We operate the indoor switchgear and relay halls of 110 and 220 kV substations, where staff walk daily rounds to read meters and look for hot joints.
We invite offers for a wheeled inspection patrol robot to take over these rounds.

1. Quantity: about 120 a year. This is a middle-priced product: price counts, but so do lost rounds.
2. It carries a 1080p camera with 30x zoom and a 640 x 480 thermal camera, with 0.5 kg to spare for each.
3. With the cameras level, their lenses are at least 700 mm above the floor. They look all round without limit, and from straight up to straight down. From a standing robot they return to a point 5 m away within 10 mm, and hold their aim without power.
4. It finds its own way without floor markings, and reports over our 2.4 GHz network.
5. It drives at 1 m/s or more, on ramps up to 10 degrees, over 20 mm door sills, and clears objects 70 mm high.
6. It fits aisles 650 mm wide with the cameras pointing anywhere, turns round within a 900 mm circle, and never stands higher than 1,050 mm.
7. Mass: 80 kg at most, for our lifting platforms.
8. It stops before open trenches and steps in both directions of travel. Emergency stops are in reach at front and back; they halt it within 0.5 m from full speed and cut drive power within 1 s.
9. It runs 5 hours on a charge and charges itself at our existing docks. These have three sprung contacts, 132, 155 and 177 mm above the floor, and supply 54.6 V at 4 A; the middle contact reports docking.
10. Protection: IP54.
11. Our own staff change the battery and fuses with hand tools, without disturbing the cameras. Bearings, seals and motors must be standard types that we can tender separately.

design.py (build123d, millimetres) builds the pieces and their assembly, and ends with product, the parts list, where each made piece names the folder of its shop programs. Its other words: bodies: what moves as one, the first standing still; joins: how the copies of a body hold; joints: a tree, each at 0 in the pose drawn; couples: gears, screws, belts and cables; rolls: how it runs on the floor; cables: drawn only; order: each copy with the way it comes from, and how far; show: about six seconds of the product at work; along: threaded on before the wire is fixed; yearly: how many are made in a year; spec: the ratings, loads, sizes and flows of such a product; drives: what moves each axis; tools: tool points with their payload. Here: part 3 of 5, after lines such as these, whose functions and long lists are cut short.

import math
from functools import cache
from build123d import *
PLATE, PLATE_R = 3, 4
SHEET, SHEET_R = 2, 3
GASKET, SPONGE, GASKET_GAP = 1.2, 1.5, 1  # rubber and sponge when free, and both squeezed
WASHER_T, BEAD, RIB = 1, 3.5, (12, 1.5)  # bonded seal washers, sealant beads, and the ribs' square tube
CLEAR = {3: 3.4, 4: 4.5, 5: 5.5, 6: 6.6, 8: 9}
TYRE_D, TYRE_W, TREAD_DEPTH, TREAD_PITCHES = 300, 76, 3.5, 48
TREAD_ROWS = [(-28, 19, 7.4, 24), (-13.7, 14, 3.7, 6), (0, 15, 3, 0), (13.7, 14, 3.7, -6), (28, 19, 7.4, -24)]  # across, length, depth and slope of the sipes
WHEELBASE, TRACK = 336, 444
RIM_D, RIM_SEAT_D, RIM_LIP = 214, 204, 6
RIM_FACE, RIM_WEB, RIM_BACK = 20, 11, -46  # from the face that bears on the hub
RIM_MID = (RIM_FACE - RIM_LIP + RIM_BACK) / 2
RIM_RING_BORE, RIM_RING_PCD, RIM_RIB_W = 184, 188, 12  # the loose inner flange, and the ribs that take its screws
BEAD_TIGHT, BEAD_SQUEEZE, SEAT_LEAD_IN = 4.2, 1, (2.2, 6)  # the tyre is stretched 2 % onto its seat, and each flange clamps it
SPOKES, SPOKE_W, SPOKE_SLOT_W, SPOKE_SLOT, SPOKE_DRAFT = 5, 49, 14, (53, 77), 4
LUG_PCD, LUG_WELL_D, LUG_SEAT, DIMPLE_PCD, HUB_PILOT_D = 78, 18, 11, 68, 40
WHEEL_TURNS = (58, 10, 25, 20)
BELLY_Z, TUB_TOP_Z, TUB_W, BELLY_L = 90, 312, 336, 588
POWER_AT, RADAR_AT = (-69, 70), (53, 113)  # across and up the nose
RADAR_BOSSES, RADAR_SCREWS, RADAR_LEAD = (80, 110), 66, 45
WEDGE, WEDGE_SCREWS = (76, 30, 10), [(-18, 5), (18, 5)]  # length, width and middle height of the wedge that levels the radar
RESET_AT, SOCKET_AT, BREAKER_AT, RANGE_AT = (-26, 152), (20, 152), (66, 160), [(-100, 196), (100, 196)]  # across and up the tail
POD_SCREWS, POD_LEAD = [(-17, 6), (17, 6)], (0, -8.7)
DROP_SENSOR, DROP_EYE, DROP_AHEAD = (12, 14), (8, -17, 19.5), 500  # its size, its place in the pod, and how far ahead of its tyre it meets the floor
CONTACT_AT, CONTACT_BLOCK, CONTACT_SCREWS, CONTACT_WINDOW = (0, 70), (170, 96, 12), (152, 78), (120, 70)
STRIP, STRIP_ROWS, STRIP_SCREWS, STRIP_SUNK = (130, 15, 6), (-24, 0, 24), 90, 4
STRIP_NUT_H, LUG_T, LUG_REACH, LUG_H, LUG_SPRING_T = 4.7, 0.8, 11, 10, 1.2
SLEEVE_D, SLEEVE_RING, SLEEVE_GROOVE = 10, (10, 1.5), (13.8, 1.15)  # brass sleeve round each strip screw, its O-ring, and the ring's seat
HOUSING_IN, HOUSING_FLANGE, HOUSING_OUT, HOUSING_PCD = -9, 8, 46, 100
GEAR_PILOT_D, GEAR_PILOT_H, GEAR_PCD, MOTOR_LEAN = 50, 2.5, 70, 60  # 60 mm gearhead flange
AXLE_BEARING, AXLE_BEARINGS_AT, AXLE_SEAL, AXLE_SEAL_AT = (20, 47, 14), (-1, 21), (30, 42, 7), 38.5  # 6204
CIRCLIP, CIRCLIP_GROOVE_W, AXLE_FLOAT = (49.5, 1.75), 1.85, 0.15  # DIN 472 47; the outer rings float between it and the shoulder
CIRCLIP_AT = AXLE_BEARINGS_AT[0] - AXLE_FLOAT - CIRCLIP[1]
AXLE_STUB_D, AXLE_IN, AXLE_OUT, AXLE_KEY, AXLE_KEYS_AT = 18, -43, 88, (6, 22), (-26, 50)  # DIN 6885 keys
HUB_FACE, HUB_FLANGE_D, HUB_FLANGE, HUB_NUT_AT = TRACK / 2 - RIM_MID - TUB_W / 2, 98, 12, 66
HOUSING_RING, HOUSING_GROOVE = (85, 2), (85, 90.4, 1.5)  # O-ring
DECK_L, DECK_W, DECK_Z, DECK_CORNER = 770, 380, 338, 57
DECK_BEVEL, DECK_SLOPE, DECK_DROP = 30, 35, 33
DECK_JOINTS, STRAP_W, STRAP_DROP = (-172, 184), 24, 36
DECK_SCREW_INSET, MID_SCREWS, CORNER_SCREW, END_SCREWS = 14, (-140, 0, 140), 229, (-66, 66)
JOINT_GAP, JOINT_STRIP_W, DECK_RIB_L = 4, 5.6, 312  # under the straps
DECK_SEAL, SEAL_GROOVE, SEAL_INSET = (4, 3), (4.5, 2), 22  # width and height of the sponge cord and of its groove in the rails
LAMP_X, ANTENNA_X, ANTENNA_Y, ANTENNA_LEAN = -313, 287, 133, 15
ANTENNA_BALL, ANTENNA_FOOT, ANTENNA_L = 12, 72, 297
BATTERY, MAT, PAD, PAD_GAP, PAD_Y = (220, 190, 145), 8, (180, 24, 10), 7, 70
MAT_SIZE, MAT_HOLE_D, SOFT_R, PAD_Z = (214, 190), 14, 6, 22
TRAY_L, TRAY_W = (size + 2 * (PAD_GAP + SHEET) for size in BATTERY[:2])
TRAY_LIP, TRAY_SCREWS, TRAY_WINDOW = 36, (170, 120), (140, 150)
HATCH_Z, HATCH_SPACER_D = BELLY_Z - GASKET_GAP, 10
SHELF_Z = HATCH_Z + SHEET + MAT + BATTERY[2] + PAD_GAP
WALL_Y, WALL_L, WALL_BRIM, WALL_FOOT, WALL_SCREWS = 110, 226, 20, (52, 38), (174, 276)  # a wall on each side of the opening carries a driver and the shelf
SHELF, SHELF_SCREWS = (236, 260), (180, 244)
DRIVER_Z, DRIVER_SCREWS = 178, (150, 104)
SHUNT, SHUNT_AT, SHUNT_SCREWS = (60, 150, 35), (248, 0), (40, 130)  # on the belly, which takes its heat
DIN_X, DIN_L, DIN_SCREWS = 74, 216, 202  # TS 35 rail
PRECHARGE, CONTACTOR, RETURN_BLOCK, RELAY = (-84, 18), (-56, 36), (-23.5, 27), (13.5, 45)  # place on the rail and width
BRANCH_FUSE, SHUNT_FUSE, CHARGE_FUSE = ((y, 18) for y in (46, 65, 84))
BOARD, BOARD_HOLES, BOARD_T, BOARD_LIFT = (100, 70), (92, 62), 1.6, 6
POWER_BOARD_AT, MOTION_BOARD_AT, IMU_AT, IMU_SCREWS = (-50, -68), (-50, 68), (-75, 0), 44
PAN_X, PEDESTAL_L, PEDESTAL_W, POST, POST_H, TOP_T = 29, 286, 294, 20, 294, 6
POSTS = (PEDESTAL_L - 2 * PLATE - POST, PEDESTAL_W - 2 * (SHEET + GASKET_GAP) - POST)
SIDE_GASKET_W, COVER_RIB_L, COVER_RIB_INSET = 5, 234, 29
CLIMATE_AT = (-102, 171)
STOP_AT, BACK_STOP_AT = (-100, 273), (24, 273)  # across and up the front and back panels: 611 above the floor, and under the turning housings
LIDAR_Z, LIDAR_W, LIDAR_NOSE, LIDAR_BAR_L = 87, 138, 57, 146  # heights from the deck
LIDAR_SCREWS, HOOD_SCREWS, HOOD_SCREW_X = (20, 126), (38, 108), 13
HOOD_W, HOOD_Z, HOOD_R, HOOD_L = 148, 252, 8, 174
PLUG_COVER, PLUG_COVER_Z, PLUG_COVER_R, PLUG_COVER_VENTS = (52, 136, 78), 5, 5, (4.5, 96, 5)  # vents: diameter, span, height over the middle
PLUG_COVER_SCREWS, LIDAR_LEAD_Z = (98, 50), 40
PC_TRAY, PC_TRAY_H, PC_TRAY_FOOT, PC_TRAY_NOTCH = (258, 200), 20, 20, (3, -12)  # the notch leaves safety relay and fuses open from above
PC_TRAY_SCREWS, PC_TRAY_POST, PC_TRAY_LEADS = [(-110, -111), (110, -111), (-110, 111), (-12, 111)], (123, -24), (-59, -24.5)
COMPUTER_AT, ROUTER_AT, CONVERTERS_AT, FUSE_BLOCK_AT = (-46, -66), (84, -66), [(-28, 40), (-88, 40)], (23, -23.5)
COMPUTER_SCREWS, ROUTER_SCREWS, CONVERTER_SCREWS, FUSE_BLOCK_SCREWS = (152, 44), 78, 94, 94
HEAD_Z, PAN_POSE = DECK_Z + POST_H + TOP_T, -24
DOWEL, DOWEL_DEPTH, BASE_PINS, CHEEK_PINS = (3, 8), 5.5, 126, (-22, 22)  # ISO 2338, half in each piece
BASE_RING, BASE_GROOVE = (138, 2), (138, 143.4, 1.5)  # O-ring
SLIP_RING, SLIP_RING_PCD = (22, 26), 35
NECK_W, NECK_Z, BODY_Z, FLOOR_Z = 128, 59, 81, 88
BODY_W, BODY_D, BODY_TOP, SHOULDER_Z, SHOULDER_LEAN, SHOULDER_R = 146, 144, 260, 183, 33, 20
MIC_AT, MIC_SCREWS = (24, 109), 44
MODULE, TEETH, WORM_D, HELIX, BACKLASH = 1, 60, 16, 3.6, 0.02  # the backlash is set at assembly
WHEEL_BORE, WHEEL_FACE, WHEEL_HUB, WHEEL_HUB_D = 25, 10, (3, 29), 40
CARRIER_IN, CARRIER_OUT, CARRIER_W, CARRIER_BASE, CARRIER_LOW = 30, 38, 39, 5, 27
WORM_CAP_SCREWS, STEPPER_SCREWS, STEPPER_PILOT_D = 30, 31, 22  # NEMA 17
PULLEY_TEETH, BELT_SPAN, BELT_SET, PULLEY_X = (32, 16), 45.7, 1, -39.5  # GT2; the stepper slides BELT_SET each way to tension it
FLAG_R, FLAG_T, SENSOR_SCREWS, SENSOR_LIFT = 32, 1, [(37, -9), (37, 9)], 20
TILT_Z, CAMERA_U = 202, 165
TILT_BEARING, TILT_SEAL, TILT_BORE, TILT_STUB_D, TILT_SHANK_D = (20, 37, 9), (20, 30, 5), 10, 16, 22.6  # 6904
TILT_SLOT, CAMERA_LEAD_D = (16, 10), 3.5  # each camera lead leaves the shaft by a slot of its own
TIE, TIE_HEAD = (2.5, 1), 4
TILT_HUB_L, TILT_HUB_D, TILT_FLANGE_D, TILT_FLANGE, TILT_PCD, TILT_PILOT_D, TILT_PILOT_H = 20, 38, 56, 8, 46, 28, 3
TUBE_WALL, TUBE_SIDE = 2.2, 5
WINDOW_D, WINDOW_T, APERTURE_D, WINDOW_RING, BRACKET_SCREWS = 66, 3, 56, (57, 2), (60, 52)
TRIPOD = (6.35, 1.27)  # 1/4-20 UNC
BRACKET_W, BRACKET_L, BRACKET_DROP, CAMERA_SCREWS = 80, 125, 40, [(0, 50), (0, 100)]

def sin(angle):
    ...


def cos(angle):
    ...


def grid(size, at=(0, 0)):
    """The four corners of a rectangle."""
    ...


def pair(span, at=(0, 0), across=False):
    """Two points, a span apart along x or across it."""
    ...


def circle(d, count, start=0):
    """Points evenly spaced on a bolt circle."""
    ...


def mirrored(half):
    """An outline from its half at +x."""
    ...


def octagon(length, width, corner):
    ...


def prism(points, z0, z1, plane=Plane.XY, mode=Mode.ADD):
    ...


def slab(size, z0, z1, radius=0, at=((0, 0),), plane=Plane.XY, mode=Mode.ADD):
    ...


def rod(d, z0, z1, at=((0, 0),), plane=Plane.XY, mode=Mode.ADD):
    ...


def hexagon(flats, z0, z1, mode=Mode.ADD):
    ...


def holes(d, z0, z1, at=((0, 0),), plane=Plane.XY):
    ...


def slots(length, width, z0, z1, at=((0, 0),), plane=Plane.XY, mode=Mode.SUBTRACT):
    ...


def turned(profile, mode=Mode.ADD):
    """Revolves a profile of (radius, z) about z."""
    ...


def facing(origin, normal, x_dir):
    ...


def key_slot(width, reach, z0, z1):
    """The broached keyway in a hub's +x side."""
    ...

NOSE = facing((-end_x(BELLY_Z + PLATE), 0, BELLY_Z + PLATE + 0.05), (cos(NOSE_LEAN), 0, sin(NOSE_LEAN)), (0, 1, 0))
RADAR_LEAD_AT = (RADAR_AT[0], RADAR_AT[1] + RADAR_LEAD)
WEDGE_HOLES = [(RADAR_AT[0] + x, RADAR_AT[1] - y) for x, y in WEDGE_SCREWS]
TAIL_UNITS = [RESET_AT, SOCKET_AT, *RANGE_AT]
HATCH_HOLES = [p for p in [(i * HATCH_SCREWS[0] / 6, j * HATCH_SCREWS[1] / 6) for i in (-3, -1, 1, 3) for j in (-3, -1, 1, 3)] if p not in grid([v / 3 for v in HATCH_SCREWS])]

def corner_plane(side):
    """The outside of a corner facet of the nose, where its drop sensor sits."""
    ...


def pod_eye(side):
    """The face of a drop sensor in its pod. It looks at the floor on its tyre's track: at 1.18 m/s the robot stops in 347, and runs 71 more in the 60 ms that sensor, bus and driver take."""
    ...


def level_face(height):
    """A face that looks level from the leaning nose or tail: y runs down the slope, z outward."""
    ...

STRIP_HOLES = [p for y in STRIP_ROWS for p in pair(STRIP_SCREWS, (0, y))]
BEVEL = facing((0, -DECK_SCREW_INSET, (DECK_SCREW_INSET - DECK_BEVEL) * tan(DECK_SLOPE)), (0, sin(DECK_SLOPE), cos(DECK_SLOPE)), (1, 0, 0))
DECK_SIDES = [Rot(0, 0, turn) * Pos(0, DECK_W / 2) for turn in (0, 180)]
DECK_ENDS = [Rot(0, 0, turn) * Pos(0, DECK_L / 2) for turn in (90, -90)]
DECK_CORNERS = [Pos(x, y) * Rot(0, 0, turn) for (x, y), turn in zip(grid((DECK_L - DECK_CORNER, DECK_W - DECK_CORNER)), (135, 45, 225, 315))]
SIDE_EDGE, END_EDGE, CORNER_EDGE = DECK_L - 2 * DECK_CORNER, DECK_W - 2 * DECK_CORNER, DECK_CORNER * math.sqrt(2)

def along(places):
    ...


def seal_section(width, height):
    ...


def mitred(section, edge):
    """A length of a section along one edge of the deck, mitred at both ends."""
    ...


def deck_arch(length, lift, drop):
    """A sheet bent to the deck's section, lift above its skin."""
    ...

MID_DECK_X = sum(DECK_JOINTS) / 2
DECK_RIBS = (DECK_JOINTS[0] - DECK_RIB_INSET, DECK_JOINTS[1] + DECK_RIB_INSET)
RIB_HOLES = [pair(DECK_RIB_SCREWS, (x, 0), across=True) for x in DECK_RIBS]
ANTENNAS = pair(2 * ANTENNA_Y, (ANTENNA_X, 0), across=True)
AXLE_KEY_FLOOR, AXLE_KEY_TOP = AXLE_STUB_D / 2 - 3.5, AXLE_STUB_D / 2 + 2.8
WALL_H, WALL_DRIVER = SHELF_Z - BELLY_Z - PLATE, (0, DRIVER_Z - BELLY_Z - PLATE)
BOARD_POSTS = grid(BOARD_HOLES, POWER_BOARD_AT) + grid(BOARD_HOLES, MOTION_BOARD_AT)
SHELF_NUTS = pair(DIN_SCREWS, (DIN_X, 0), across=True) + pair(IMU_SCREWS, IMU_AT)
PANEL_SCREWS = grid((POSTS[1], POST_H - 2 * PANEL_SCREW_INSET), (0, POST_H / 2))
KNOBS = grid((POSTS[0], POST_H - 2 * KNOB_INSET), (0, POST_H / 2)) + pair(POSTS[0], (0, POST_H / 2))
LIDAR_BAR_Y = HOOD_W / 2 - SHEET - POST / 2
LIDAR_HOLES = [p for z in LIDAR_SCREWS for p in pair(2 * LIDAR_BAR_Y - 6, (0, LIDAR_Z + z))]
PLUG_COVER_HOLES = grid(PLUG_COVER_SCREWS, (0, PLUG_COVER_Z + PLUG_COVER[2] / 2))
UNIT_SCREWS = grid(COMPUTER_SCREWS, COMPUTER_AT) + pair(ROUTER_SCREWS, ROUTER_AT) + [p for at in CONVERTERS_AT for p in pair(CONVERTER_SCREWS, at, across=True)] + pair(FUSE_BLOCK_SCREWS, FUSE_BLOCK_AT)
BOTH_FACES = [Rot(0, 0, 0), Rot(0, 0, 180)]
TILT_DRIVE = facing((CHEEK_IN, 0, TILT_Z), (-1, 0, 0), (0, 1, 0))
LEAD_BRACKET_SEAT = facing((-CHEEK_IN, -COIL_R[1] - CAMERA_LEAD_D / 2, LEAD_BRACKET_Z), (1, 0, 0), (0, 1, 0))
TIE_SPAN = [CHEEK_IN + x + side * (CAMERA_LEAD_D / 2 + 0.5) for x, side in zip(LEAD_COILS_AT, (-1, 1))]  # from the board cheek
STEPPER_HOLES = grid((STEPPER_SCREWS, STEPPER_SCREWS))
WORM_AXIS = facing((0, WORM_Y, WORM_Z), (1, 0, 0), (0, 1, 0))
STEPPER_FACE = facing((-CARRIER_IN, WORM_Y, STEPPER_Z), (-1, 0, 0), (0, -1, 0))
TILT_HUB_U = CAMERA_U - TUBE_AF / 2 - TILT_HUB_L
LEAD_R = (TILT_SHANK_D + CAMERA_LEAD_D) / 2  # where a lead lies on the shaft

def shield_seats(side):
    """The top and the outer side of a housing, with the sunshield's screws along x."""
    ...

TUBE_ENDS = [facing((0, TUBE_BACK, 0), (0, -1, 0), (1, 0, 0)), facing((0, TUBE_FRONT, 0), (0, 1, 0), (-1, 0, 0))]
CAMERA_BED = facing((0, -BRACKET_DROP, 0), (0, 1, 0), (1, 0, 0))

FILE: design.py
@cache
def make_dowel(d, length):  # ISO 2338
    with BuildPart() as part:
        rod(d, 0, length)
        chamfer(part.edges().filter_by(GeomType.CIRCLE), 0.3)
    return part.part


@cache
def make_key(width, length, height):  # DIN 6885 A
    with BuildPart() as part:
        slots(length, width, 0, height, mode=Mode.ADD)
    return part.part


def raceway(bearing, play=0):
    """The inner ring's outside with its groove."""
    bore, outside, width = bearing
    land, floor = bore / 2 + 0.16 * (outside - bore) + 3 * play, bore / 2 + 0.11 * (outside - bore) + play
    near, far = 0.38 * width + play, 0.62 * width - play
    return [(land, 0), (land, near), (floor, near), (floor, far), (land, far), (land, width)]


@cache
def make_inner_ring(bearing):
    with BuildPart() as part:
        turned([(bearing[0] / 2, 0), *raceway(bearing), (bearing[0] / 2, bearing[2])])
    return part.part


@cache
def make_outer_ring(bearing):
    with BuildPart() as part:
        turned([(bearing[1] / 2, bearing[2]), *raceway(bearing, 0.1)[::-1], (bearing[1] / 2, 0)])
    return part.part


@cache
def make_lip_seal(seal):  # DIN 3760
    lip, case, width = seal[0] / 2, seal[1] / 2, seal[2]
    with BuildPart() as part:
        turned([(lip, 0.8), (lip + 1.2, 0), (lip + 1.6, width - 1.5), (case - 1.4, width - 1.5), (case - 1.4, 0), (case, 0), (case, width), (lip + 0.8, width), (lip, 1.6)])
    return part.part


@cache
def make_circlip():  # DIN 472
    outside, t = CIRCLIP
    with BuildPart() as part:
        rod(outside, 0, t)
        holes(outside - 7, 0, t, [(1, 0)])
        rod(6.4, 0, t, pair(14, (outside / 2 - 5.5, 0), across=True))
        holes(2.5, 0, t, pair(14, (outside / 2 - 5.5, 0), across=True))
        key_slot(7, outside, 0, t)
    return part.part


@cache
def make_o_ring(bore, cord):
    with BuildPart() as part:
        Torus((bore + cord) / 2, cord / 2)
    return part.part


@cache
def make_grommet(hole, wall, bore, leads=0):
    """With one bore, or with two for leads so far apart."""
    neck = hole / 2
    lip = neck + (2.5 if hole > 20 else 1)
    with BuildPart() as part:
        turned([(0, -2), (lip, -2), (lip, 0), (neck, 0), (neck, wall), (lip, wall), (lip, wall + 2), (0, wall + 2)])
        holes(bore, -2, wall + 2, pair(leads) if leads else [(0, 0)])
    return part.part


@cache
def make_blind_grommet():
    neck = TILT_PILOT_D / 2
    with BuildPart() as part:
        turned([(0, 0), (neck - 2.5, 0), (neck - 2.5, -TUBE_SIDE - 2), (neck - 0.5, -TUBE_SIDE - 2), (neck + 1, -TUBE_SIDE), (neck, -TUBE_SIDE), (neck, 0), (neck + 1.5, 0), (neck + 1, 2), (0, 2)])
    return part.part


@cache
def make_shaft_tie():
    """Round the tilt shaft and the lead that lies on it."""
    width, t = TIE
    slope = math.degrees(math.asin((TILT_SHANK_D - CAMERA_LEAD_D) / 2 / LEAD_R))
    with BuildPart() as part:
        slab((TIE_HEAD, TIE_HEAD), -width / 2, width / 2, at=[(0, LEAD_R + (CAMERA_LEAD_D + TIE_HEAD) / 2)])
        for grow, mode in ((t, Mode.ADD), (0.01, Mode.SUBTRACT)):
            large, small = TILT_SHANK_D / 2 + grow, CAMERA_LEAD_D / 2 + grow
            rod(2 * large, -width / 2, width / 2, mode=mode)
            rod(2 * small, -width / 2, width / 2, [(0, LEAD_R)], mode=mode)
            prism(mirrored([(large * cos(slope), large * sin(slope)), (small * cos(slope), LEAD_R + small * sin(slope))]), -width / 2, width / 2, mode=mode)
    return part.part


@cache
def make_bracket_tie():
    """Through the lead bracket's slot, and round its end and both leads."""
    (width, t), (start, end) = TIE, TIE_SPAN
    with BuildPart() as part:
        slab((TIE_HEAD, TIE_HEAD), -width / 2, width / 2, at=[(-SHEET - TIE_HEAD / 2, (start + end) / 2)], plane=Plane.XZ)
        for grow, mode in ((t, Mode.ADD), (0.01, Mode.SUBTRACT)):
            back, front, bend = -SHEET - grow, CAMERA_LEAD_D + grow, CAMERA_LEAD_D / 2 + grow
            prism([(back, start - grow), (front, start - grow, bend), (front, end + grow, bend), (back, end + grow)], -width / 2, width / 2, Plane.XZ, mode)
    return part.part


@cache
def make_deck_seal():
    """A sponge cord in the rails' groove, inboard of the screws: the decks squeeze it by a third as they land on the rails."""
    with BuildPart() as part:
        for frames, edge in ((DECK_SIDES, SIDE_EDGE), (DECK_ENDS, END_EDGE), (DECK_CORNERS, CORNER_EDGE)):
            length = mitred(seal_section(*DECK_SEAL), edge + 0.02)
            add([frame * length for frame in frames])
    return part.part


@cache
def make_joint_strip():
    """A sponge strip on each edge of the middle deck; the end deck's edge closes on it."""
    with BuildPart() as part:
        deck_arch(JOINT_STRIP_W, 0, DECK_DROP)
    return part.part


@cache
def make_bead(length):
    with BuildPart() as part:
        prism([(0, 0), (BEAD, 0), (0, BEAD)], -length / 2, length / 2, Plane.YZ)
    return part.part


@cache
def make_lug():
    with BuildPart() as part:
        slots(LUG_REACH + 10, 10, 0, LUG_T, [(-LUG_REACH / 2, 0)], mode=Mode.ADD)
        rod(5, 0, LUG_H, [(-LUG_REACH, 0)])
        holes(5.3, 0, LUG_T)
    return part.part


# Bought units


@cache
def make_tyre():
    r, half, lip = TYRE_D / 2, TYRE_W / 2, RIM_FACE - RIM_MID - RIM_LIP + BEAD_SQUEEZE
    shoulder = [(r - 27, half), (r - 14, half - 1.5), (r - 6.5, half - 7), (r - 2.5, half - 15.5), (r - 5.5, half - 16), (r - 5, half - 18.5), (r - 1.8, half - 19), (r - 0.3, half - 29.5), (r - TREAD_DEPTH, half - 30), (r - TREAD_DEPTH, half - 32), (r, half - 32.5)]
    bead = [(RIM_D / 2 + 0.5, half - 3), (RIM_D / 2, lip), ((RIM_SEAT_D - BEAD_TIGHT) / 2, lip)]
    with BuildPart() as part:
        half_section = bead[::-1] + shoulder
        turned(half_section + [(x, -z) for x, z in reversed(half_section)])
        sipes = []
        for k, (z, length, low, slope) in enumerate(TREAD_ROWS):
            cutter = Pos(r - low, 0, z) * Rot(0, slope, 0) * Rot(30 if k % 2 else -30, 0, 0) * Solid.make_box(12, 3, length, Plane((0, -1.5, -length / 2)))
            sipes += [cutter.moved(Rot(0, 0, (n + k / 2) * 360 / TREAD_PITCHES)) for n in range(TREAD_PITCHES)]
        add(sipes, mode=Mode.SUBTRACT)
    return part.part


ANGLE_BOX, MOTOR_SOCKETS = -93, (108, 168)


@cache
def make_gearmotor():
    """Planetary head and angle box along z; motor, brake and encoder along x."""
    motor = facing((0, 0, ANGLE_BOX), (1, 0, 0), (0, 1, 0))
    with BuildPart() as part:
        rod(GEAR_PILOT_D - 0.04, HOUSING_IN, HOUSING_IN + GEAR_PILOT_H)
        prism(octagon(62, 62, 4), HOUSING_IN - 14, HOUSING_IN)
        rod(60, ANGLE_BOX + 31, HOUSING_IN - 14)
        prism(octagon(62, 62, 4), -31, 52, motor)
        prism(octagon(60, 60, 7), 52, 125, motor)  # stator
        prism(octagon(58, 58, 9), 125, 157, motor)  # brake
        rod(8, ANGLE_BOX - 35, ANGLE_BOX, [(141, 0)])
        slots(50, 10, ANGLE_BOX - 35, ANGLE_BOX - 32, [(161, 0)], mode=Mode.ADD)  # the brake's release lever
        rod(54, 157, 180, plane=motor)  # encoder
        rod(16, ANGLE_BOX, ANGLE_BOX + 36, along(MOTOR_SOCKETS))
        holes(34, AXLE_IN - 7, HOUSING_IN - 4)
        holes(28.4, HOUSING_IN - 4, 0)
        holes(41, HOUSING_IN, 0)
        holes(5, HOUSING_IN - 13, HOUSING_IN, circle(GEAR_PCD, 4, 45))
    return part.part


@cache
def make_gear_output():
    with BuildPart() as part:
        rod(33.8, AXLE_IN - 6.9, HOUSING_IN - 4.1)
        rod(28, AXLE_IN, HOUSING_IN)
        holes(AXLE_STUB_D, AXLE_IN - 2, 0)
        key_slot(AXLE_KEY[0], AXLE_KEY_TOP, AXLE_IN - 2, 0)
    return part.part


STEPPER_L, STEPPER_SOCKET = 46, (0, 26, -36)


@cache
def make_stepper():  # NEMA 17
    with BuildPart() as part:
        prism(octagon(42.3, 42.3, 4), -STEPPER_L, 0)
        slab((16, 10), -STEPPER_L, STEPPER_SOCKET[2] + 4, at=[(0, STEPPER_SOCKET[1] - 5)])
        rod(STEPPER_PILOT_D, 0, 2)
        holes(5.2, -30, 2)
        holes(3, -4.5, 0, STEPPER_HOLES)
    return part.part


@cache
def make_stepper_rotor():
    with BuildPart() as part:
        rod(5, -29.9, 24)
        slab((1, 5), 9, 24, at=[(2.5, 0)], mode=Mode.SUBTRACT)
    return part.part


def pulley_r(teeth):
    return teeth / math.pi - 0.25


PULLEY_SCREW = facing((0, 0, 3), (1, 0, 0), (0, 1, 0))


@cache
def make_pulley(teeth, bore):  # GT2
    r = pulley_r(teeth)
    with BuildPart() as part:
        turned([(bore / 2, 0), (r + 2, 0), (r + 2, 7), (r, 7), (r, 14), (r + 2, 14), (r + 2, 15), (bore / 2, 15)])
        holes(1.1, 7, 14, circle(2 * r - 0.3, teeth))
        holes(3, 0, r + 2, plane=PULLEY_SCREW)
    return part.part


@cache
def make_belt():
    with BuildPart() as part:
        for grow, mode in ((0.8, Mode.ADD), (0.01, Mode.SUBTRACT)):
            large, small = (pulley_r(n) + grow for n in PULLEY_TEETH)
            slope = math.degrees(math.asin((large - small) / BELT_SPAN))
            rod(2 * large, 0, 6, mode=mode)
            rod(2 * small, 0, 6, [(0, BELT_SPAN)], mode=mode)
            prism(mirrored([(large * cos(slope), large * sin(slope)), (small * cos(slope), BELT_SPAN + small * sin(slope))]), 0, 6, mode=mode)
    return part.part


@cache
def make_home_sensor():
    flag, x = WHEEL_HUB[1] + FLAG_T / 2 - SENSOR_LIFT, SENSOR_SCREWS[0][0]
    with BuildPart() as part:
        slab((7, 26), 0, 5, 2, [(x, 0)])
        slab((16, 7), 2, 2 * flag - 2, at=[(x - 4, 0)])
        slab((9, 7), flag - 2.5, flag + 2.5, at=[(x - 7.5, 0)], mode=Mode.SUBTRACT)
        holes(3.2, 0, 5, SENSOR_SCREWS)
    return part.part


@cache
def make_slip_ring():
    with BuildPart() as part:
        rod(44, -2.5, 0)
        rod(SLIP_RING[0], 0, SLIP_RING[1])
        holes(8.2, 4, SLIP_RING[1])
        holes(12.2, 4, SLIP_RING[1] - 3)
        holes(CLEAR[3], -2.5, 0, circle(SLIP_RING_PCD, 3))
    return part.part


@cache
def make_slip_rotor():
    with BuildPart() as part:
        rod(8, 4.1, SLIP_RING[1] + 8)
        rod(12, 4.1, SLIP_RING[1] - 3.1)
    return part.part


def panel_unit(head, d, length):
    """A round unit for a panel hole: its head's profile above z = 0, its threaded body below."""
    with BuildPart() as part:
        turned([(0, -length), (d / 2, -length), (d / 2, 0), *head])
    return part.part


@cache
def make_stop_button():
    return panel_unit([(14, 0), (14, 7), (10, 8), (10, 15), (16.5, 15), (16.5, 24, 3), (8, 26.5), (0, 27)], 22, 36)


@cache
def make_power_button():
    return panel_unit([(11, 0), (11, 1), (10, 2.2), (8, 2.2), (8, 1), (6.5, 1), (6.5, 2.6), (0, 2.6)], 19, 28)

@cache
def make_charge_socket():  # with its screw cap on
    return panel_unit([(12.5, 0), (12.5, 2), (10, 2), (10, 5), (12, 5), (12, 14, 1.5), (0, 14)], 19, 20)


@cache
def make_range_sensor():
    face = level_face(6)
    with BuildPart() as part:
        add(panel_unit([(12.5, 0), (12.5, 12), (0, 12)], 19, 20))
        split(bisect_by=face, keep=Keep.BOTTOM)
        rod(16, 0, 0.6, plane=face)
    return part.part


BREAKER, BREAKER_STUDS, BREAKER_STUD_H = (19, 51, 47), pair(32, across=True), 10


@cache
def make_breaker():
    """z runs inward from the panel's back."""
    with BuildPart() as part:
        slab(BREAKER, 0, BREAKER[2], 2)
        rod(12, -11, 0)
        rod(5, -26, -11)
        rod(5, BREAKER[2], BREAKER[2] + BREAKER_STUD_H, BREAKER_STUDS)
    return part.part


@cache
def make_breaker_boot():
    with BuildPart() as part:
        hexagon(17, 0, 6)
        turned([(0, 6), (8, 6), (7.5, 11), (4.5, 15), (4.5, 26, 3), (0, 26)])
        holes(12, 0, 9)
        holes(5.4, 0, 24)
    return part.part


@cache
def make_climate_sensor():
    return panel_unit([(12.5, 0), (12.5, 2), (9, 4.5), (0, 5)], 16, 22)


@cache
def make_lamp_base():
    return panel_unit([(26, 0), (26, 10), (24.5, 11), (0, 11)], 22, 18)


@cache
def make_lamp_lens():
    with BuildPart() as part:
        turned([(0, 11), (23, 11), (22, 22, 7), (0, 24)])
    return part.part


@cache
def make_antenna_mount():
    with BuildPart() as part:
        add(panel_unit([(12, 0), (12, 3), (5, 4), (5, ANTENNA_BALL), (0, ANTENNA_BALL)], 16, 14))
        with Locations((0, 0, ANTENNA_BALL)):
            Sphere(8)
    return part.part


@cache
def make_antenna_foot():
    with BuildPart() as part:
        turned([(0, -1), (10, -1), (10, 12), (8, 14), (8, 30), (9.5, 32), (9.5, ANTENNA_FOOT), (0, ANTENNA_FOOT)])
        Sphere(8, mode=Mode.SUBTRACT)
    return part.part


@cache
def make_antenna():
    with BuildPart() as part:
        turned([(0, ANTENNA_FOOT), (9.5, ANTENNA_FOOT), (9.5, ANTENNA_L - 22), (10.5, ANTENNA_L - 21), (10.5, ANTENNA_L, 2), (0, ANTENNA_L)])
    return part.part


@cache
def make_drop_sensor():
    rim = DROP_SENSOR[0] / 2 + 1
    return panel_unit([(rim, 0), (rim, 0.8), (rim - 2, 1.2), (0, 1.2)], *DROP_SENSOR)


@cache
def make_microphone():
    with BuildPart() as part:
        slots(MIC_SCREWS + 10, 16, 0, 3, mode=Mode.ADD)
        turned([(0, 0), (17, 0), (17, 7), (15, 7), (15, 9), (18, 9), (18, 15), (13, 19), (0, 19)])
        holes(1.5, 17, 19, circle(14, 8) + [(0, 0)])
        holes(CLEAR[3], 0, 3, pair(MIC_SCREWS))
    return part.part


def lidar_slice(width, z0, z1, mode=Mode.ADD):
    prism(mirrored([(width / 2, 0, 3), (width / 2, LIDAR_NOSE + width / 2, width / 2 - 0.5)]), z0, z1, mode=mode)


LIDAR_BACK = facing((0, 0, 0), (0, -1, 0), (1, 0, 0))
LIDAR_PLUG, LIDAR_BANDS = (0, 12), (60, 80, 123, 141)  # heights at which body, lower band, window and upper band end


@cache
def make_lidar():
    """y runs forward from its back, z up from its underside."""
    with BuildPart() as part:
        lidar_slice(LIDAR_W, 0, LIDAR_BANDS[0])
        slab((LIDAR_W, 18), LIDAR_BANDS[0], LIDAR_BANDS[3], at=[(0, 9)])
        lidar_slice(LIDAR_W, LIDAR_BANDS[3], LIDAR_BAR_L)
        prism([(LIDAR_NOSE + 58, 0), (LIDAR_NOSE + 75, 0), (LIDAR_NOSE + 75, 13)], -32, 32, Plane.YZ, Mode.SUBTRACT)  # status panel
        slab((34, 9), -1, 0, 1.5, plane=facing((0, LIDAR_NOSE + 63.5, 4.2), (0, 13, -17), (1, 0, 0)), mode=Mode.SUBTRACT)  # its display
        rod(16, -12, 0, [LIDAR_PLUG])
        holes(6, -14, 0, [(x, z - LIDAR_Z) for x, z in LIDAR_HOLES], LIDAR_BACK)
    return part.part


@cache
def make_lidar_optics():
    low, sill, brow, high = LIDAR_BANDS
    with BuildPart() as part:
        lidar_slice(LIDAR_W - 4, low, sill)
        lidar_slice(LIDAR_W - 8, brow, high)
        slab((LIDAR_W - 8, 36), sill, brow, at=[(0, 18)])
        with Locations((0, LIDAR_NOSE, (sill + brow) / 2)):
            Cone(58, 48, brow - sill)
        slab((LIDAR_W, 36), low, high, mode=Mode.SUBTRACT)
    return part.part


def flanged_unit(body, screws, fins=0):
    """A boxed unit on a 3 mm foot with holes for M4."""
    reach = [max(abs(p[k]) for p in screws) * 2 + 10 for k in (0, 1)]
    slab((max(body[0], reach[0]), max(body[1], reach[1])), 0, 3, 3)
    slab(body, 3, body[2], 2)
    holes(CLEAR[4], 0, 3, screws)
    if fins:
        slab((4, 8), 10, body[2], at=[((k - (fins - 1) / 2) * 8, -body[1] / 2) for k in range(fins)], mode=Mode.SUBTRACT)


def ports(at, z, size=(12, 9), height=4):
    slab(size, z, z + height, at=at)


COMPUTER, COMPUTER_PORTS = (136, 58, 120), along((-54, -32, -10, 12, 34, 54))
ROUTER, ROUTER_PORTS = (44, 62, 100), grid((22, 45)) + grid((22, 15))  # five Ethernet ports, two antennas and the supply
FUSE_BLOCK, FUSE_BLOCK_PORTS = (82, 22, 28), along((-35, -21, -7, 7, 21, 35))  # supply, lidar, head, head motors, stop circuit, brakes
CONVERTER, CONVERTER_PORTS = (78, 58, 32), along((-26, 0, 26))
DRIVER, DRIVER_PORTS = (134, 114, 38), along((-19, 0, 19, -38, -57))  # CAN, return, 48 V, stop inputs, 24 V for the brakes
IMU, RADAR = (28, 28, 14), (50, 30, 10)


@cache
def make_computer():
    with BuildPart() as part:
        flanged_unit(COMPUTER, grid(COMPUTER_SCREWS), 15)
        ports(COMPUTER_PORTS, COMPUTER[2])
    return part.part


@cache
def make_router():
    with BuildPart() as part:
        flanged_unit(ROUTER, pair(ROUTER_SCREWS, across=True))
        ports(ROUTER_PORTS, ROUTER[2])
    return part.part


@cache
def make_converter():
    with BuildPart() as part:
        flanged_unit(CONVERTER, pair(CONVERTER_SCREWS), 8)
        ports(CONVERTER_PORTS, CONVERTER[2], (18, 12))
    return part.part


@cache
def make_fuse_block():
    with BuildPart() as part:
        flanged_unit(FUSE_BLOCK, pair(FUSE_BLOCK_SCREWS))
        ports(FUSE_BLOCK_PORTS, FUSE_BLOCK[2], (10, 9))
    return part.part


DRIVER_PORT_Z, DRIVER_OUTPUTS = 29, (22, 40)


@cache
def make_servo_driver():
    with BuildPart() as part:
        flanged_unit(DRIVER, grid(DRIVER_SCREWS))
        slab((4, DRIVER[1] - 24), DRIVER[2] - 5, DRIVER[2], at=[(8 * k, -12) for k in range(-7, 8)], mode=Mode.SUBTRACT)
        slab((13, 4), DRIVER_PORT_Z - 6, DRIVER_PORT_Z + 6, at=[(x, DRIVER[1] / 2 + 2) for x, _ in DRIVER_PORTS])
        slab((4, 13), DRIVER_PORT_Z - 6, DRIVER_PORT_Z + 6, at=[p for y in DRIVER_OUTPUTS for p in pair(DRIVER[0] + 4, (0, y))])
    return part.part


@cache
def make_imu():
    with BuildPart() as part:
        flanged_unit(IMU, pair(IMU_SCREWS))
        ports([(0, 0)], IMU[2])
    return part.part


@cache
def make_radar():
    with BuildPart() as part:
        flanged_unit(RADAR, pair(RADAR_SCREWS))
    return part.part


BATTERY_PORTS = [(y, BATTERY[2] - 40) for y in (-22, 0, 22)]


@cache
def make_battery():
    with BuildPart() as part:
        slab(BATTERY, 0, BATTERY[2], 6)
        rod(14, BATTERY[0] / 2, BATTERY[0] / 2 + 6, BATTERY_PORTS, Plane.YZ)
    return part.part


SHUNT_PORTS, SHUNT_THREAD = [(y, 20) for y in (-16, 0, 16)], 8  # return, thermal switch, 48 V


@cache
def make_shunt_regulator():
    length, width, height = SHUNT
    with BuildPart() as part:
        slab(SHUNT, 0, height, 3)
        slab((length, 5), height - 8, height, at=[(0, 10 * k) for k in range(-6, 7)], mode=Mode.SUBTRACT)
        slab((12, 12), -length / 2 - 4, -length / 2, at=SHUNT_PORTS, plane=Plane.YZ)
        holes(5, 0, SHUNT_THREAD, grid(SHUNT_SCREWS))
    return part.part


@cache
def make_din_rail():  # TS 35
    with BuildPart() as part:
        prism(mirrored([(13.5, 0), (13.5, 6.5), (17.5, 6.5), (17.5, 7.5), (12.5, 7.5), (12.5, 1)]), -DIN_L / 2, DIN_L / 2, Plane.XZ)
        holes(CLEAR[4], 0, 1, pair(DIN_SCREWS, across=True))
    return part.part


DIN_UNIT, DIN_SHOULDER, DIN_ROWS = 80, 44, 62


def terminals(width):
    count = round(width / 9)
    return [p for k in range(count) for p in pair(DIN_ROWS, (0, (k + 0.5) * width / count - width / 2))]


def rail_unit(side, width):
    """A body of this half outline, with the latches that grip the rail."""
    prism(mirrored(side), -width / 2, width / 2, Plane.XZ)
    prism(mirrored([(17.6, 4), (17, 5.8), (17, 6.5), (17.5, 6.5), (17.5, 22), (16, 22), (16, 7.5)]), -width / 2, width / 2, Plane.XZ, Mode.SUBTRACT)
    slab((2, width), 4, 22, at=pair(40), mode=Mode.SUBTRACT)


@cache
def make_din_unit(width):
    with BuildPart() as part:
        rail_unit([(DIN_UNIT / 2, 4), (DIN_UNIT / 2, DIN_SHOULDER), (22, DIN_SHOULDER), (22, 62)], width)
        holes(5.4, DIN_SHOULDER - 2, DIN_SHOULDER, terminals(width))
    return part.part


RELAY_H, RELAY_TIERS, RELAY_POLES = 114.5, [(49.5, 74), (38, 98)], [7 * k - 17.5 for k in range(6)]  # reach and height of its two tiers of terminals


@cache
def make_safety_relay():
    """A 45 x 99 x 114.5 case, with 24 terminals that take their wires from the ends."""
    (lower, lower_z), (upper, upper_z) = RELAY_TIERS
    with BuildPart() as part:
        rail_unit([(lower, 4), (lower, lower_z + 10), (upper, lower_z + 10), (upper, upper_z + 10), (27, upper_z + 10), (27, 4 + RELAY_H)], RELAY[1])
        for reach, z in RELAY_TIERS:
            for start in (-reach, reach - 2):
                holes(5.4, start, start + 2, [(y, z) for y in RELAY_POLES], Plane.YZ)
    return part.part


def camera(length, body, lens_d):
    """A camera that looks along +z through the window, with its foot on the bracket."""
    slab(body, -length, -26, 3)
    turned([(0, -26), (lens_d / 2, -26), (lens_d / 2, -6), (lens_d / 2 - 3, -6), (lens_d / 2 - 5, -8), (0, -7)])
    slab((30, 70), 0, BRACKET_DROP - body[1] / 2, at=[(0, 75)], plane=CAMERA_BED)
    holes(TRIPOD[0], 0, 9.5, CAMERA_SCREWS, CAMERA_BED)


@cache
def make_zoom_camera():
    with BuildPart() as part:
        camera(125, (54, 60), 50)
    return part.part


@cache
def make_thermal_imager():
    with BuildPart() as part:
        camera(125, (46, 46), 44)
    return part.part


@cache
def make_window():
    with BuildPart() as part:
        rod(WINDOW_D, 0, WINDOW_T)
    return part.part


# Where the copies stand

FLIP = Rot(180, 0, 0)


def spots(frames, points=((0, 0),), z=0, turn=Rot(0, 0, 0)):
    """Places at points of each frame."""
    frames = frames if isinstance(frames, list) else [frames]
    return [(f.location if isinstance(f, Plane) else f) * Pos(*p, z) * turn for f in frames for p in points]


def lifted(frames, z=0, turn=Rot(0, 0, 0)):
    return spots(frames, z=z, turn=turn)


def within(frames, planes):
    return [f * (p.location if isinstance(p, Plane) else p) for f in (frames if isinstance(frames, list) else [frames]) for p in planes]


def keys(frames, floor, at):
    return within(frames, [facing((floor, 0, at), (1, 0, 0), (0, 0, 1))])


CORNERS = [("front left", -1, -1), ("front right", -1, 1), ("rear left", 1, -1), ("rear right", 1, 1)]
DRIVES = [facing((i * WHEELBASE / 2, j * TUB_W / 2, TYRE_D / 2), (0, j, 0), (i * cos(MOTOR_LEAN), 0, sin(MOTOR_LEAN))).location for _, i, j in CORNERS]
WHEELS = [facing((i * WHEELBASE / 2, j * TUB_W / 2, TYRE_D / 2), (0, j, 0), (cos(turn), 0, sin(turn))).location for (_, i, j), turn in zip(CORNERS, WHEEL_TURNS)]
RIMS = lifted(WHEELS, HUB_FACE)
FRONT, BACK = NOSE.location, Rot(0, 0, 180) * NOSE.location
PODS = within(BOTH_FACES, [corner_plane(-1), corner_plane(1)])
EYES = [pod * pod_eye(side).location for pod, side in zip(PODS, (-1, 1, -1, 1))]
RADAR_SEAT, CONTACTS = FRONT * Pos(*RADAR_AT) * FLIP, BACK * Pos(*CONTACT_AT, -GASKET_GAP) * FLIP
STUDS, STRIP_ENDS = STRIP_HOLES[1::2], STRIP_HOLES[::2]
RADAR_BED = RADAR_SEAT * level_face(WEDGE[2]).location
BREAKER_SEAT = BACK * Pos(*BREAKER_AT, PLATE)
DECK = Pos(0, 0, DECK_Z)
END_DECK_SEATS = spots(within(within(DECK, DECK_SIDES), [BEVEL]), pair(2 * CORNER_SCREW)) + spots(within(within(DECK, DECK_ENDS), [BEVEL]), along(END_SCREWS))
MID_DECK_SEATS = spots(within(within(DECK, DECK_SIDES), [BEVEL]), along(MID_SCREWS))
BELLY, TRAY, SHELF_TOP = Pos(0, 0, BELLY_Z), Pos(0, 0, HATCH_Z), Pos(0, 0, SHELF_Z + SHEET)
BATTERY_SEAT = TRAY * Pos(0, 0, SHEET + MAT)
WALLS = [facing((0, j * WALL_Y, BELLY_Z + PLATE), (0, j, 0), (-j, 0, 0)).location for j in (-1, 1)]
DRIVERS = spots(WALLS, [WALL_DRIVER])
TRAY_LIPS = [facing((0, j * (TRAY_W / 2 - SHEET), PAD_Z), (0, -j, 0), (1, 0, 0)) for j in (-1, 1)] + [facing((i * (TRAY_L / 2 - SHEET), 0, PAD_Z), (-i, 0, 0), (0, 1, 0)) for i in (-1, 1)]
BELLY_SEATS = spots(BELLY, grid(WALL_SCREWS) + grid(SHUNT_SCREWS, SHUNT_AT), 0, FLIP)
ANTENNA_SEATS = [DECK * Pos(*p, ANTENNA_BALL) * Rot(lean, 0, 0) for p, lean in zip(ANTENNAS, (-ANTENNA_LEAN, 0))]
PEDESTAL = Pos(PAN_X, 0, DECK_Z)
PANELS = within(PEDESTAL, [facing((i * (POSTS[0] + POST) / 2, 0, 0), (i, 0, 0), (0, i, 0)) for i in (-1, 1)])
SIDES = within(PEDESTAL, [facing((0, j * (POSTS[1] + POST) / 2, 0), (0, j, 0), (-j, 0, 0)) for j in (-1, 1)])
SEAMS = [facing((0, 0, 0), (0, 1, 0), (1, 0, 0)), facing((0, POST_H, 0), (0, -1, 0), (-1, 0, 0))]
PEDESTAL_FACE = Pos(PAN_X - PEDESTAL_L / 2, 0, DECK_Z)
HOOD_SEATS = spots(within(PEDESTAL_FACE, [facing((-HOOD_SCREW_X, j * HOOD_W / 2, LIDAR_Z), (0, j, 0), (0, 0, 1)) for j in (-1, 1)]), along(HOOD_SCREWS))
LIDAR_BARS = [PANELS[0] * Pos(i * LIDAR_BAR_Y, LIDAR_Z + LIDAR_BAR_L / 2, PLATE) * Rot(0, 0, 90 - 90 * i) for i in (-1, 1)]
LIDAR = PEDESTAL_FACE * Pos(-POST, 0, LIDAR_Z) * Rot(0, 0, 90)
PC_BED = PEDESTAL * Pos(0, 0, PC_TRAY_H)
BASE = Pos(PAN_X, 0, HEAD_Z)
HEAD = BASE * Rot(0, 0, PAN_POSE)
WORM_DRIVES = [HEAD * Pos(0, 0, FLOOR_Z), HEAD * TILT_DRIVE.location]
WORM_WHEELS = [BASE * Pos(0, 0, FLOOR_Z), WORM_DRIVES[1] * Rot(0, 0, 90)]
WORM_LINES = within(WORM_DRIVES, [WORM_AXIS])
WORMS = [line * Rot(0, 0, 180 - TEETH * turn) for line, turn in zip(WORM_LINES, (PAN_POSE, 0))]
STEPPERS = within(WORM_DRIVES, [STEPPER_FACE])
WORM_PULLEYS, MOTOR_PULLEYS = lifted(WORM_LINES, PULLEY_X, FLIP), lifted(STEPPERS, -PULLEY_X - CARRIER_IN)
TILT_ENDS = within(HEAD, [facing((0, 0, TILT_Z), (i, 0, 0), (0, 0, -1)) for i in (-1, 1)])
TILT_HUBS = lifted(TILT_ENDS, TILT_HUB_U)
TUBES = [HEAD * Pos(i * CAMERA_U, 0, TILT_Z) for i in (-1, 1)]
BACK_PLATES, FRONT_PLATES = (lifted(within(TUBES, [end]), GASKET_GAP) for end in TUBE_ENDS)
SHIELD_SEATS = [tube_at * seat.location for tube_at, i in zip(TUBES, (-1, 1)) for seat in shield_seats(i)]
HEAD_FACES = within(HEAD, BOTH_FACES)
CHEEK_SEATS = within(HEAD_FACES, [Plane.YZ.offset(BODY_W / 2)])
LEAD_POST = HEAD * LEAD_BRACKET_SEAT.location

AT = {
    "Tub shell": [BELLY],
    "Tub nose": [FRONT],
    "Tub tail": [BACK],
    "Side rail": within(DECK, DECK_SIDES),
    "End rail": within(DECK, DECK_ENDS),
    "Corner rail": within(DECK, DECK_CORNERS),
    "Tail nut": spots(BACK, grid(CONTACT_SCREWS, CONTACT_AT), PLATE),
    "Stop button": spots(PANELS[0], [STOP_AT], PLATE) + spots(PANELS[1], [BACK_STOP_AT], PLATE),
    "Panel nut": spots(PANELS[0], [STOP_AT], 0, FLIP) + spots(DECK, [(LAMP_X, 0)], -PLATE, FLIP) + spots(PANELS[1], [BACK_STOP_AT], 0, FLIP),
    "Power button": spots(FRONT, [POWER_AT], 0, FLIP),
    "Power button nut": spots(FRONT, [POWER_AT], PLATE),
    "Reset button": spots(BACK, [RESET_AT], 0, FLIP),
    "Charge socket": spots(BACK, [SOCKET_AT], 0, FLIP),
    "Range sensor": spots(BACK, RANGE_AT, 0, FLIP),
    "Tail unit nut": spots(BACK, TAIL_UNITS, PLATE),
    "Main breaker": [BREAKER_SEAT],
    "Breaker boot": lifted(BREAKER_SEAT, -PLATE, FLIP),
    "Radar wedge": [RADAR_SEAT],
    "Wedge screw": spots(FRONT, WEDGE_HOLES, PLATE),
    "Radar": [RADAR_BED],
    "Radar screw": spots(RADAR_BED, pair(RADAR_SCREWS), 3),
    "Radar cover": [RADAR_SEAT],
    "Radar cover screw": spots(FRONT, grid(RADAR_BOSSES, RADAR_AT), PLATE),
    "Lead grommet": spots(FRONT, [RADAR_LEAD_AT]) + spots(PODS, [POD_LEAD], -PLATE),
    "Sensor pod": PODS[::2],
    "Mirrored pod": PODS[1::2],
    "Drop sensor": EYES,
    "Pod screw": spots(PODS, POD_SCREWS, -PLATE, FLIP),
    "Contact gasket": lifted(CONTACTS, -GASKET_GAP),
    "Contact spacer": spots(CONTACTS, grid(CONTACT_SCREWS), -GASKET_GAP),
    "Contact block": [CONTACTS],
    "Contact block screw": spots(CONTACTS, grid(CONTACT_SCREWS), CONTACT_BLOCK[2]),
    "Contact strip": spots(CONTACTS, [(0, y) for y in STRIP_ROWS], CONTACT_BLOCK[2] - STRIP_SUNK),
    "Strip screw": spots(CONTACTS, STRIP_ENDS, CONTACT_BLOCK[2] - STRIP_SUNK + STRIP[2]),
    "Strip stud": spots(CONTACTS, STUDS, CONTACT_BLOCK[2] - STRIP_SUNK + STRIP[2]),
    "Strip sleeve": spots(CONTACTS, STRIP_HOLES),
    "Strip O-ring": spots(CONTACTS, STRIP_HOLES, CONTACT_BLOCK[2] - STRIP_SUNK - SLEEVE_GROOVE[1] / 2),
    "Strip washer": spots(CONTACTS, STRIP_HOLES, 0, FLIP),
    "Strip nut": spots(CONTACTS, STRIP_ENDS, -WASHER_T, FLIP),
    "Charge lug": spots(CONTACTS, STUDS, -WASHER_T, FLIP),
    "Lug washer": spots(CONTACTS, STUDS, -WASHER_T - LUG_T, FLIP),
    "Lug nut": spots(CONTACTS, STUDS, -WASHER_T - LUG_T - LUG_SPRING_T, FLIP),
    "Axle housing": DRIVES,
    "Housing O-ring": lifted(DRIVES, HOUSING_GROOVE[2] / 2),
    "Housing washer": spots(DRIVES, circle(HOUSING_PCD, 6), -PLATE, FLIP),
    "Housing screw": spots(DRIVES, circle(HOUSING_PCD, 6), -PLATE - WASHER_T, FLIP),
    "Axle bearing outer": [drive * Pos(0, 0, z) for drive in DRIVES for z in AXLE_BEARINGS_AT],
    "Axle bearing inner": [drive * Pos(0, 0, z) for drive in DRIVES for z in AXLE_BEARINGS_AT],
    "Axle seal": lifted(DRIVES, AXLE_SEAL_AT),
    "Axle circlip": lifted(DRIVES, CIRCLIP_AT),
    "Axle": WHEELS,
    "Drive key": keys(WHEELS, AXLE_KEY_FLOOR, AXLE_KEYS_AT[0]),
    "Hub key": keys(WHEELS, AXLE_KEY_FLOOR, AXLE_KEYS_AT[1]),
    "Gearmotor": DRIVES,
    "Gear output": WHEELS,
    "Gearmotor washer": spots(DRIVES, circle(GEAR_PCD, 4, 45), HOUSING_FLANGE),
    "Gearmotor screw": spots(DRIVES, circle(GEAR_PCD, 4, 45), HOUSING_FLANGE + WASHER_T),
    "Hub": WHEELS,
    "Axle washer": lifted(WHEELS, HUB_NUT_AT),
    "Axle nut": lifted(WHEELS, HUB_NUT_AT + 6),
    "Rim": RIMS,
    "Tyre": lifted(RIMS, RIM_MID),
    "Rim ring": lifted(RIMS, RIM_BACK - PLATE),
    "Rim ring screw": spots(RIMS, circle(RIM_RING_PCD, SPOKES), RIM_BACK - PLATE, FLIP),
    "Lug bolt": spots(RIMS, circle(LUG_PCD, SPOKES), LUG_SEAT),
    "Hub cap": lifted(RIMS, RIM_FACE),
    "Hatch nut": spots(BELLY, HATCH_HOLES, PLATE),
    "Battery hatch": lifted(TRAY, -PLATE),
    "Hatch gasket": [TRAY],
    "Hatch spacer": spots(TRAY, HATCH_HOLES),
    "Hatch washer": spots(TRAY, HATCH_HOLES, -PLATE, FLIP),
    "Hatch screw": spots(TRAY, HATCH_HOLES, -PLATE - WASHER_T, FLIP),
    "Battery tray": [TRAY],
    "Tray nut": spots(TRAY, grid(TRAY_SCREWS), SHEET),
    "Tray washer": spots(TRAY, grid(TRAY_SCREWS), -PLATE, FLIP),
    "Tray screw": spots(TRAY, grid(TRAY_SCREWS), -PLATE - WASHER_T, FLIP),
    "Bay wall": WALLS,
    "Wall nut": [at for side in BOTH_FACES for at in spots(side * BELLY, pair(WALL_SCREWS[0], (0, -WALL_SCREWS[1] / 2)), PLATE + SHEET)],
    "Brim nut": [at for side in BOTH_FACES for at in spots(side * SHELF_TOP, pair(SHELF_SCREWS[0], (0, -SHELF_SCREWS[1] / 2)), -2 * SHEET, FLIP)],
    "Driver nut": spots(DRIVERS, grid(DRIVER_SCREWS), -SHEET, FLIP),
    "Belly washer": BELLY_SEATS,
    "Belly screw": lifted(BELLY_SEATS, WASHER_T),
    "Servo driver": DRIVERS,
    "Driver screw": spots(DRIVERS, grid(DRIVER_SCREWS), 3),
    "Battery mat": lifted(TRAY, SHEET),
    "Battery": [BATTERY_SEAT],
    "Battery pad": spots(SHELF_TOP, pair(2 * PAD_Y, across=True), -SHEET, FLIP) + within(TRAY, TRAY_LIPS),
    "Shelf": lifted(SHELF_TOP, -SHEET),
    "Shelf nut": spots(SHELF_TOP, SHELF_NUTS, -SHEET, FLIP),
    "Shelf standoff": spots(SHELF_TOP, BOARD_POSTS, -SHEET),
    "Shelf screw": spots(SHELF_TOP, grid(SHELF_SCREWS)),
    "Power board": spots(SHELF_TOP, [POWER_BOARD_AT], BOARD_LIFT),
    "Motion board": spots(SHELF_TOP, [MOTION_BOARD_AT], BOARD_LIFT),
    "Board screw": spots(SHELF_TOP, BOARD_POSTS, BOARD_LIFT + BOARD_T),
    "Inertial unit": spots(SHELF_TOP, [IMU_AT]),
    "Inertial unit screw": spots(SHELF_TOP, pair(IMU_SCREWS, IMU_AT), 3),
    "DIN rail": spots(SHELF_TOP, [(DIN_X, 0)]),
    "DIN rail screw": spots(SHELF_TOP, pair(DIN_SCREWS, (DIN_X, 0), across=True), 1),
    "Precharge module": spots(SHELF_TOP, [(DIN_X, PRECHARGE[0])]),
    "Branch fuse": spots(SHELF_TOP, [(DIN_X, BRANCH_FUSE[0])]),
    "Shunt fuse": spots(SHELF_TOP, [(DIN_X, SHUNT_FUSE[0])]),
    "Charge fuse": spots(SHELF_TOP, [(DIN_X, CHARGE_FUSE[0])]),
    "Contactor": spots(SHELF_TOP, [(DIN_X, CONTACTOR[0])]),
    "Safety relay": spots(SHELF_TOP, [(DIN_X, RELAY[0])]),
    "Return block": spots(SHELF_TOP, [(DIN_X, RETURN_BLOCK[0])]),
    "Shunt regulator": spots(BELLY, [SHUNT_AT], PLATE),
    "Deck seal": [DECK],
    "Front deck": [DECK],
    "Rear deck": [DECK],
    "Mid deck": spots(DECK, [(MID_DECK_X, 0)]),
    "Deck strap": spots(DECK, along(DECK_JOINTS)),
    "Deck rib": spots(DECK, along(DECK_RIBS), -PLATE, Rot(0, 0, 90) * FLIP),
    "Rib screw": spots(DECK, RIB_HOLES[0] + RIB_HOLES[1]),
    "Joint strip": spots(DECK, along((DECK_JOINTS[0] + (JOINT_GAP - 1) / 2, DECK_JOINTS[1] - (JOINT_GAP - 1) / 2))),
    "Deck nut": spots(PEDESTAL, [*PC_TRAY_SCREWS, PC_TRAY_POST], -PLATE, FLIP),
    "End deck washer": END_DECK_SEATS,
    "End deck screw": lifted(END_DECK_SEATS, WASHER_T),
    "Mid deck washer": MID_DECK_SEATS,
    "Mid deck screw": lifted(MID_DECK_SEATS, WASHER_T),
    "Lamp base": spots(DECK, [(LAMP_X, 0)]),
    "Lamp lens": spots(DECK, [(LAMP_X, 0)]),
    "Antenna mount": spots(DECK, ANTENNAS),
    "Antenna foot": ANTENNA_SEATS,
    "Antenna": ANTENNA_SEATS,
    "Antenna plate": spots(DECK, [(ANTENNA_X, 0)], -2 * PLATE),
    "Antenna nut": spots(DECK, ANTENNAS, -2 * PLATE, FLIP),
    "Post": [PEDESTAL * Pos(x, y, POST_H / 2) * Rot(180 * (x * y < 0), 0, 0) * Rot(0, 0, 180 * (x < 0)) for x, y in grid(POSTS)],
    "Pedestal rail": [PEDESTAL * Pos(0, y, z) * Rot(180 * (y > 0), 0, 0) for y, z in grid((POSTS[1], POST_H - POST), (0, POST_H / 2))],
    "Post screw": spots(PEDESTAL, grid(POSTS), -PLATE, FLIP),
    "Pedestal front": PANELS[:1],
    "Pedestal back": PANELS[1:],
    "Panel screw": spots(PANELS, PANEL_SCREWS, PLATE),
    "Pedestal top": lifted(BASE, -TOP_T),
    "Top screw": spots(BASE, grid(POSTS)),
    "Panel bead": within(PANELS, SEAMS),
    "Rail bead": within(lifted(SIDES, -POST), SEAMS),
    "Side gasket": SIDES,
    "Cover spacer": spots(SIDES, KNOBS),
    "Cover rib": spots(SIDES, [(0, COVER_RIB_INSET), (0, POST_H - COVER_RIB_INSET)], GASKET_GAP, FLIP),
    "Side cover": lifted(SIDES, GASKET_GAP),
    "Thumb screw": spots(SIDES, KNOBS, GASKET_GAP + SHEET),
    "Climate sensor": spots(PANELS[0], [(-CLIMATE_AT[0], CLIMATE_AT[1])], PLATE),
    "Climate sensor nut": spots(PANELS[0], [(-CLIMATE_AT[0], CLIMATE_AT[1])], 0, FLIP),
    "Lidar bar": LIDAR_BARS,
    "Lidar": [LIDAR],
    "Lidar optics": [LIDAR],
    "Lidar screw": spots(PANELS[0], LIDAR_HOLES, 0, FLIP),
    "Lidar hood": [PEDESTAL_FACE * Rot(0, 0, 180)],
    "Hood cheek": spots(PEDESTAL_FACE * Rot(0, 0, 180), [(0, 0), (0, HOOD_W - SHEET)]),
    "Hood washer": HOOD_SEATS,
    "Hood screw": lifted(HOOD_SEATS, WASHER_T),
    "Plug cover": [PANELS[0] * Pos(0, PLUG_COVER_Z + PLUG_COVER[2] / 2, PLATE) * Rot(0, 0, 90)],
    "Plug cover nut": spots(PANELS[0], PLUG_COVER_HOLES, PLATE + SHEET),
    "Plug cover screw": spots(PANELS[0], PLUG_COVER_HOLES, 0, FLIP),
    "Panel grommet": spots(PANELS[0], [(0, LIDAR_LEAD_Z)]),
    "Computer tray": [PEDESTAL],
    "Computer tray screw": spots(PEDESTAL, PC_TRAY_SCREWS, SHEET),
    "Tray post": spots(PEDESTAL, [PC_TRAY_POST]),
    "Tray post screw": spots(PC_BED, [PC_TRAY_POST]),
    "Tray grommet": spots(PC_BED, [PC_TRAY_LEADS], -SHEET),
    "Unit nut": spots(PC_BED, UNIT_SCREWS, -SHEET, FLIP),
    "Unit screw": spots(PC_BED, UNIT_SCREWS, 3),
    "Computer": spots(PC_BED, [COMPUTER_AT]),
    "Router": spots(PC_BED, [ROUTER_AT], 0, Rot(0, 0, 90)),
    "Converter 24 V": spots(PC_BED, CONVERTERS_AT[:1], 0, Rot(0, 0, 90)),
    "Converter 12 V": spots(PC_BED, CONVERTERS_AT[1:], 0, Rot(0, 0, -90)),
    "Fuse block": spots(PC_BED, [FUSE_BLOCK_AT]),
    "Pan base": [BASE],
    "Base pin": spots(BASE, pair(BASE_PINS), -DOWEL[1] / 2),
    "Base O-ring": lifted(BASE, BASE_GROOVE[2] / 2),
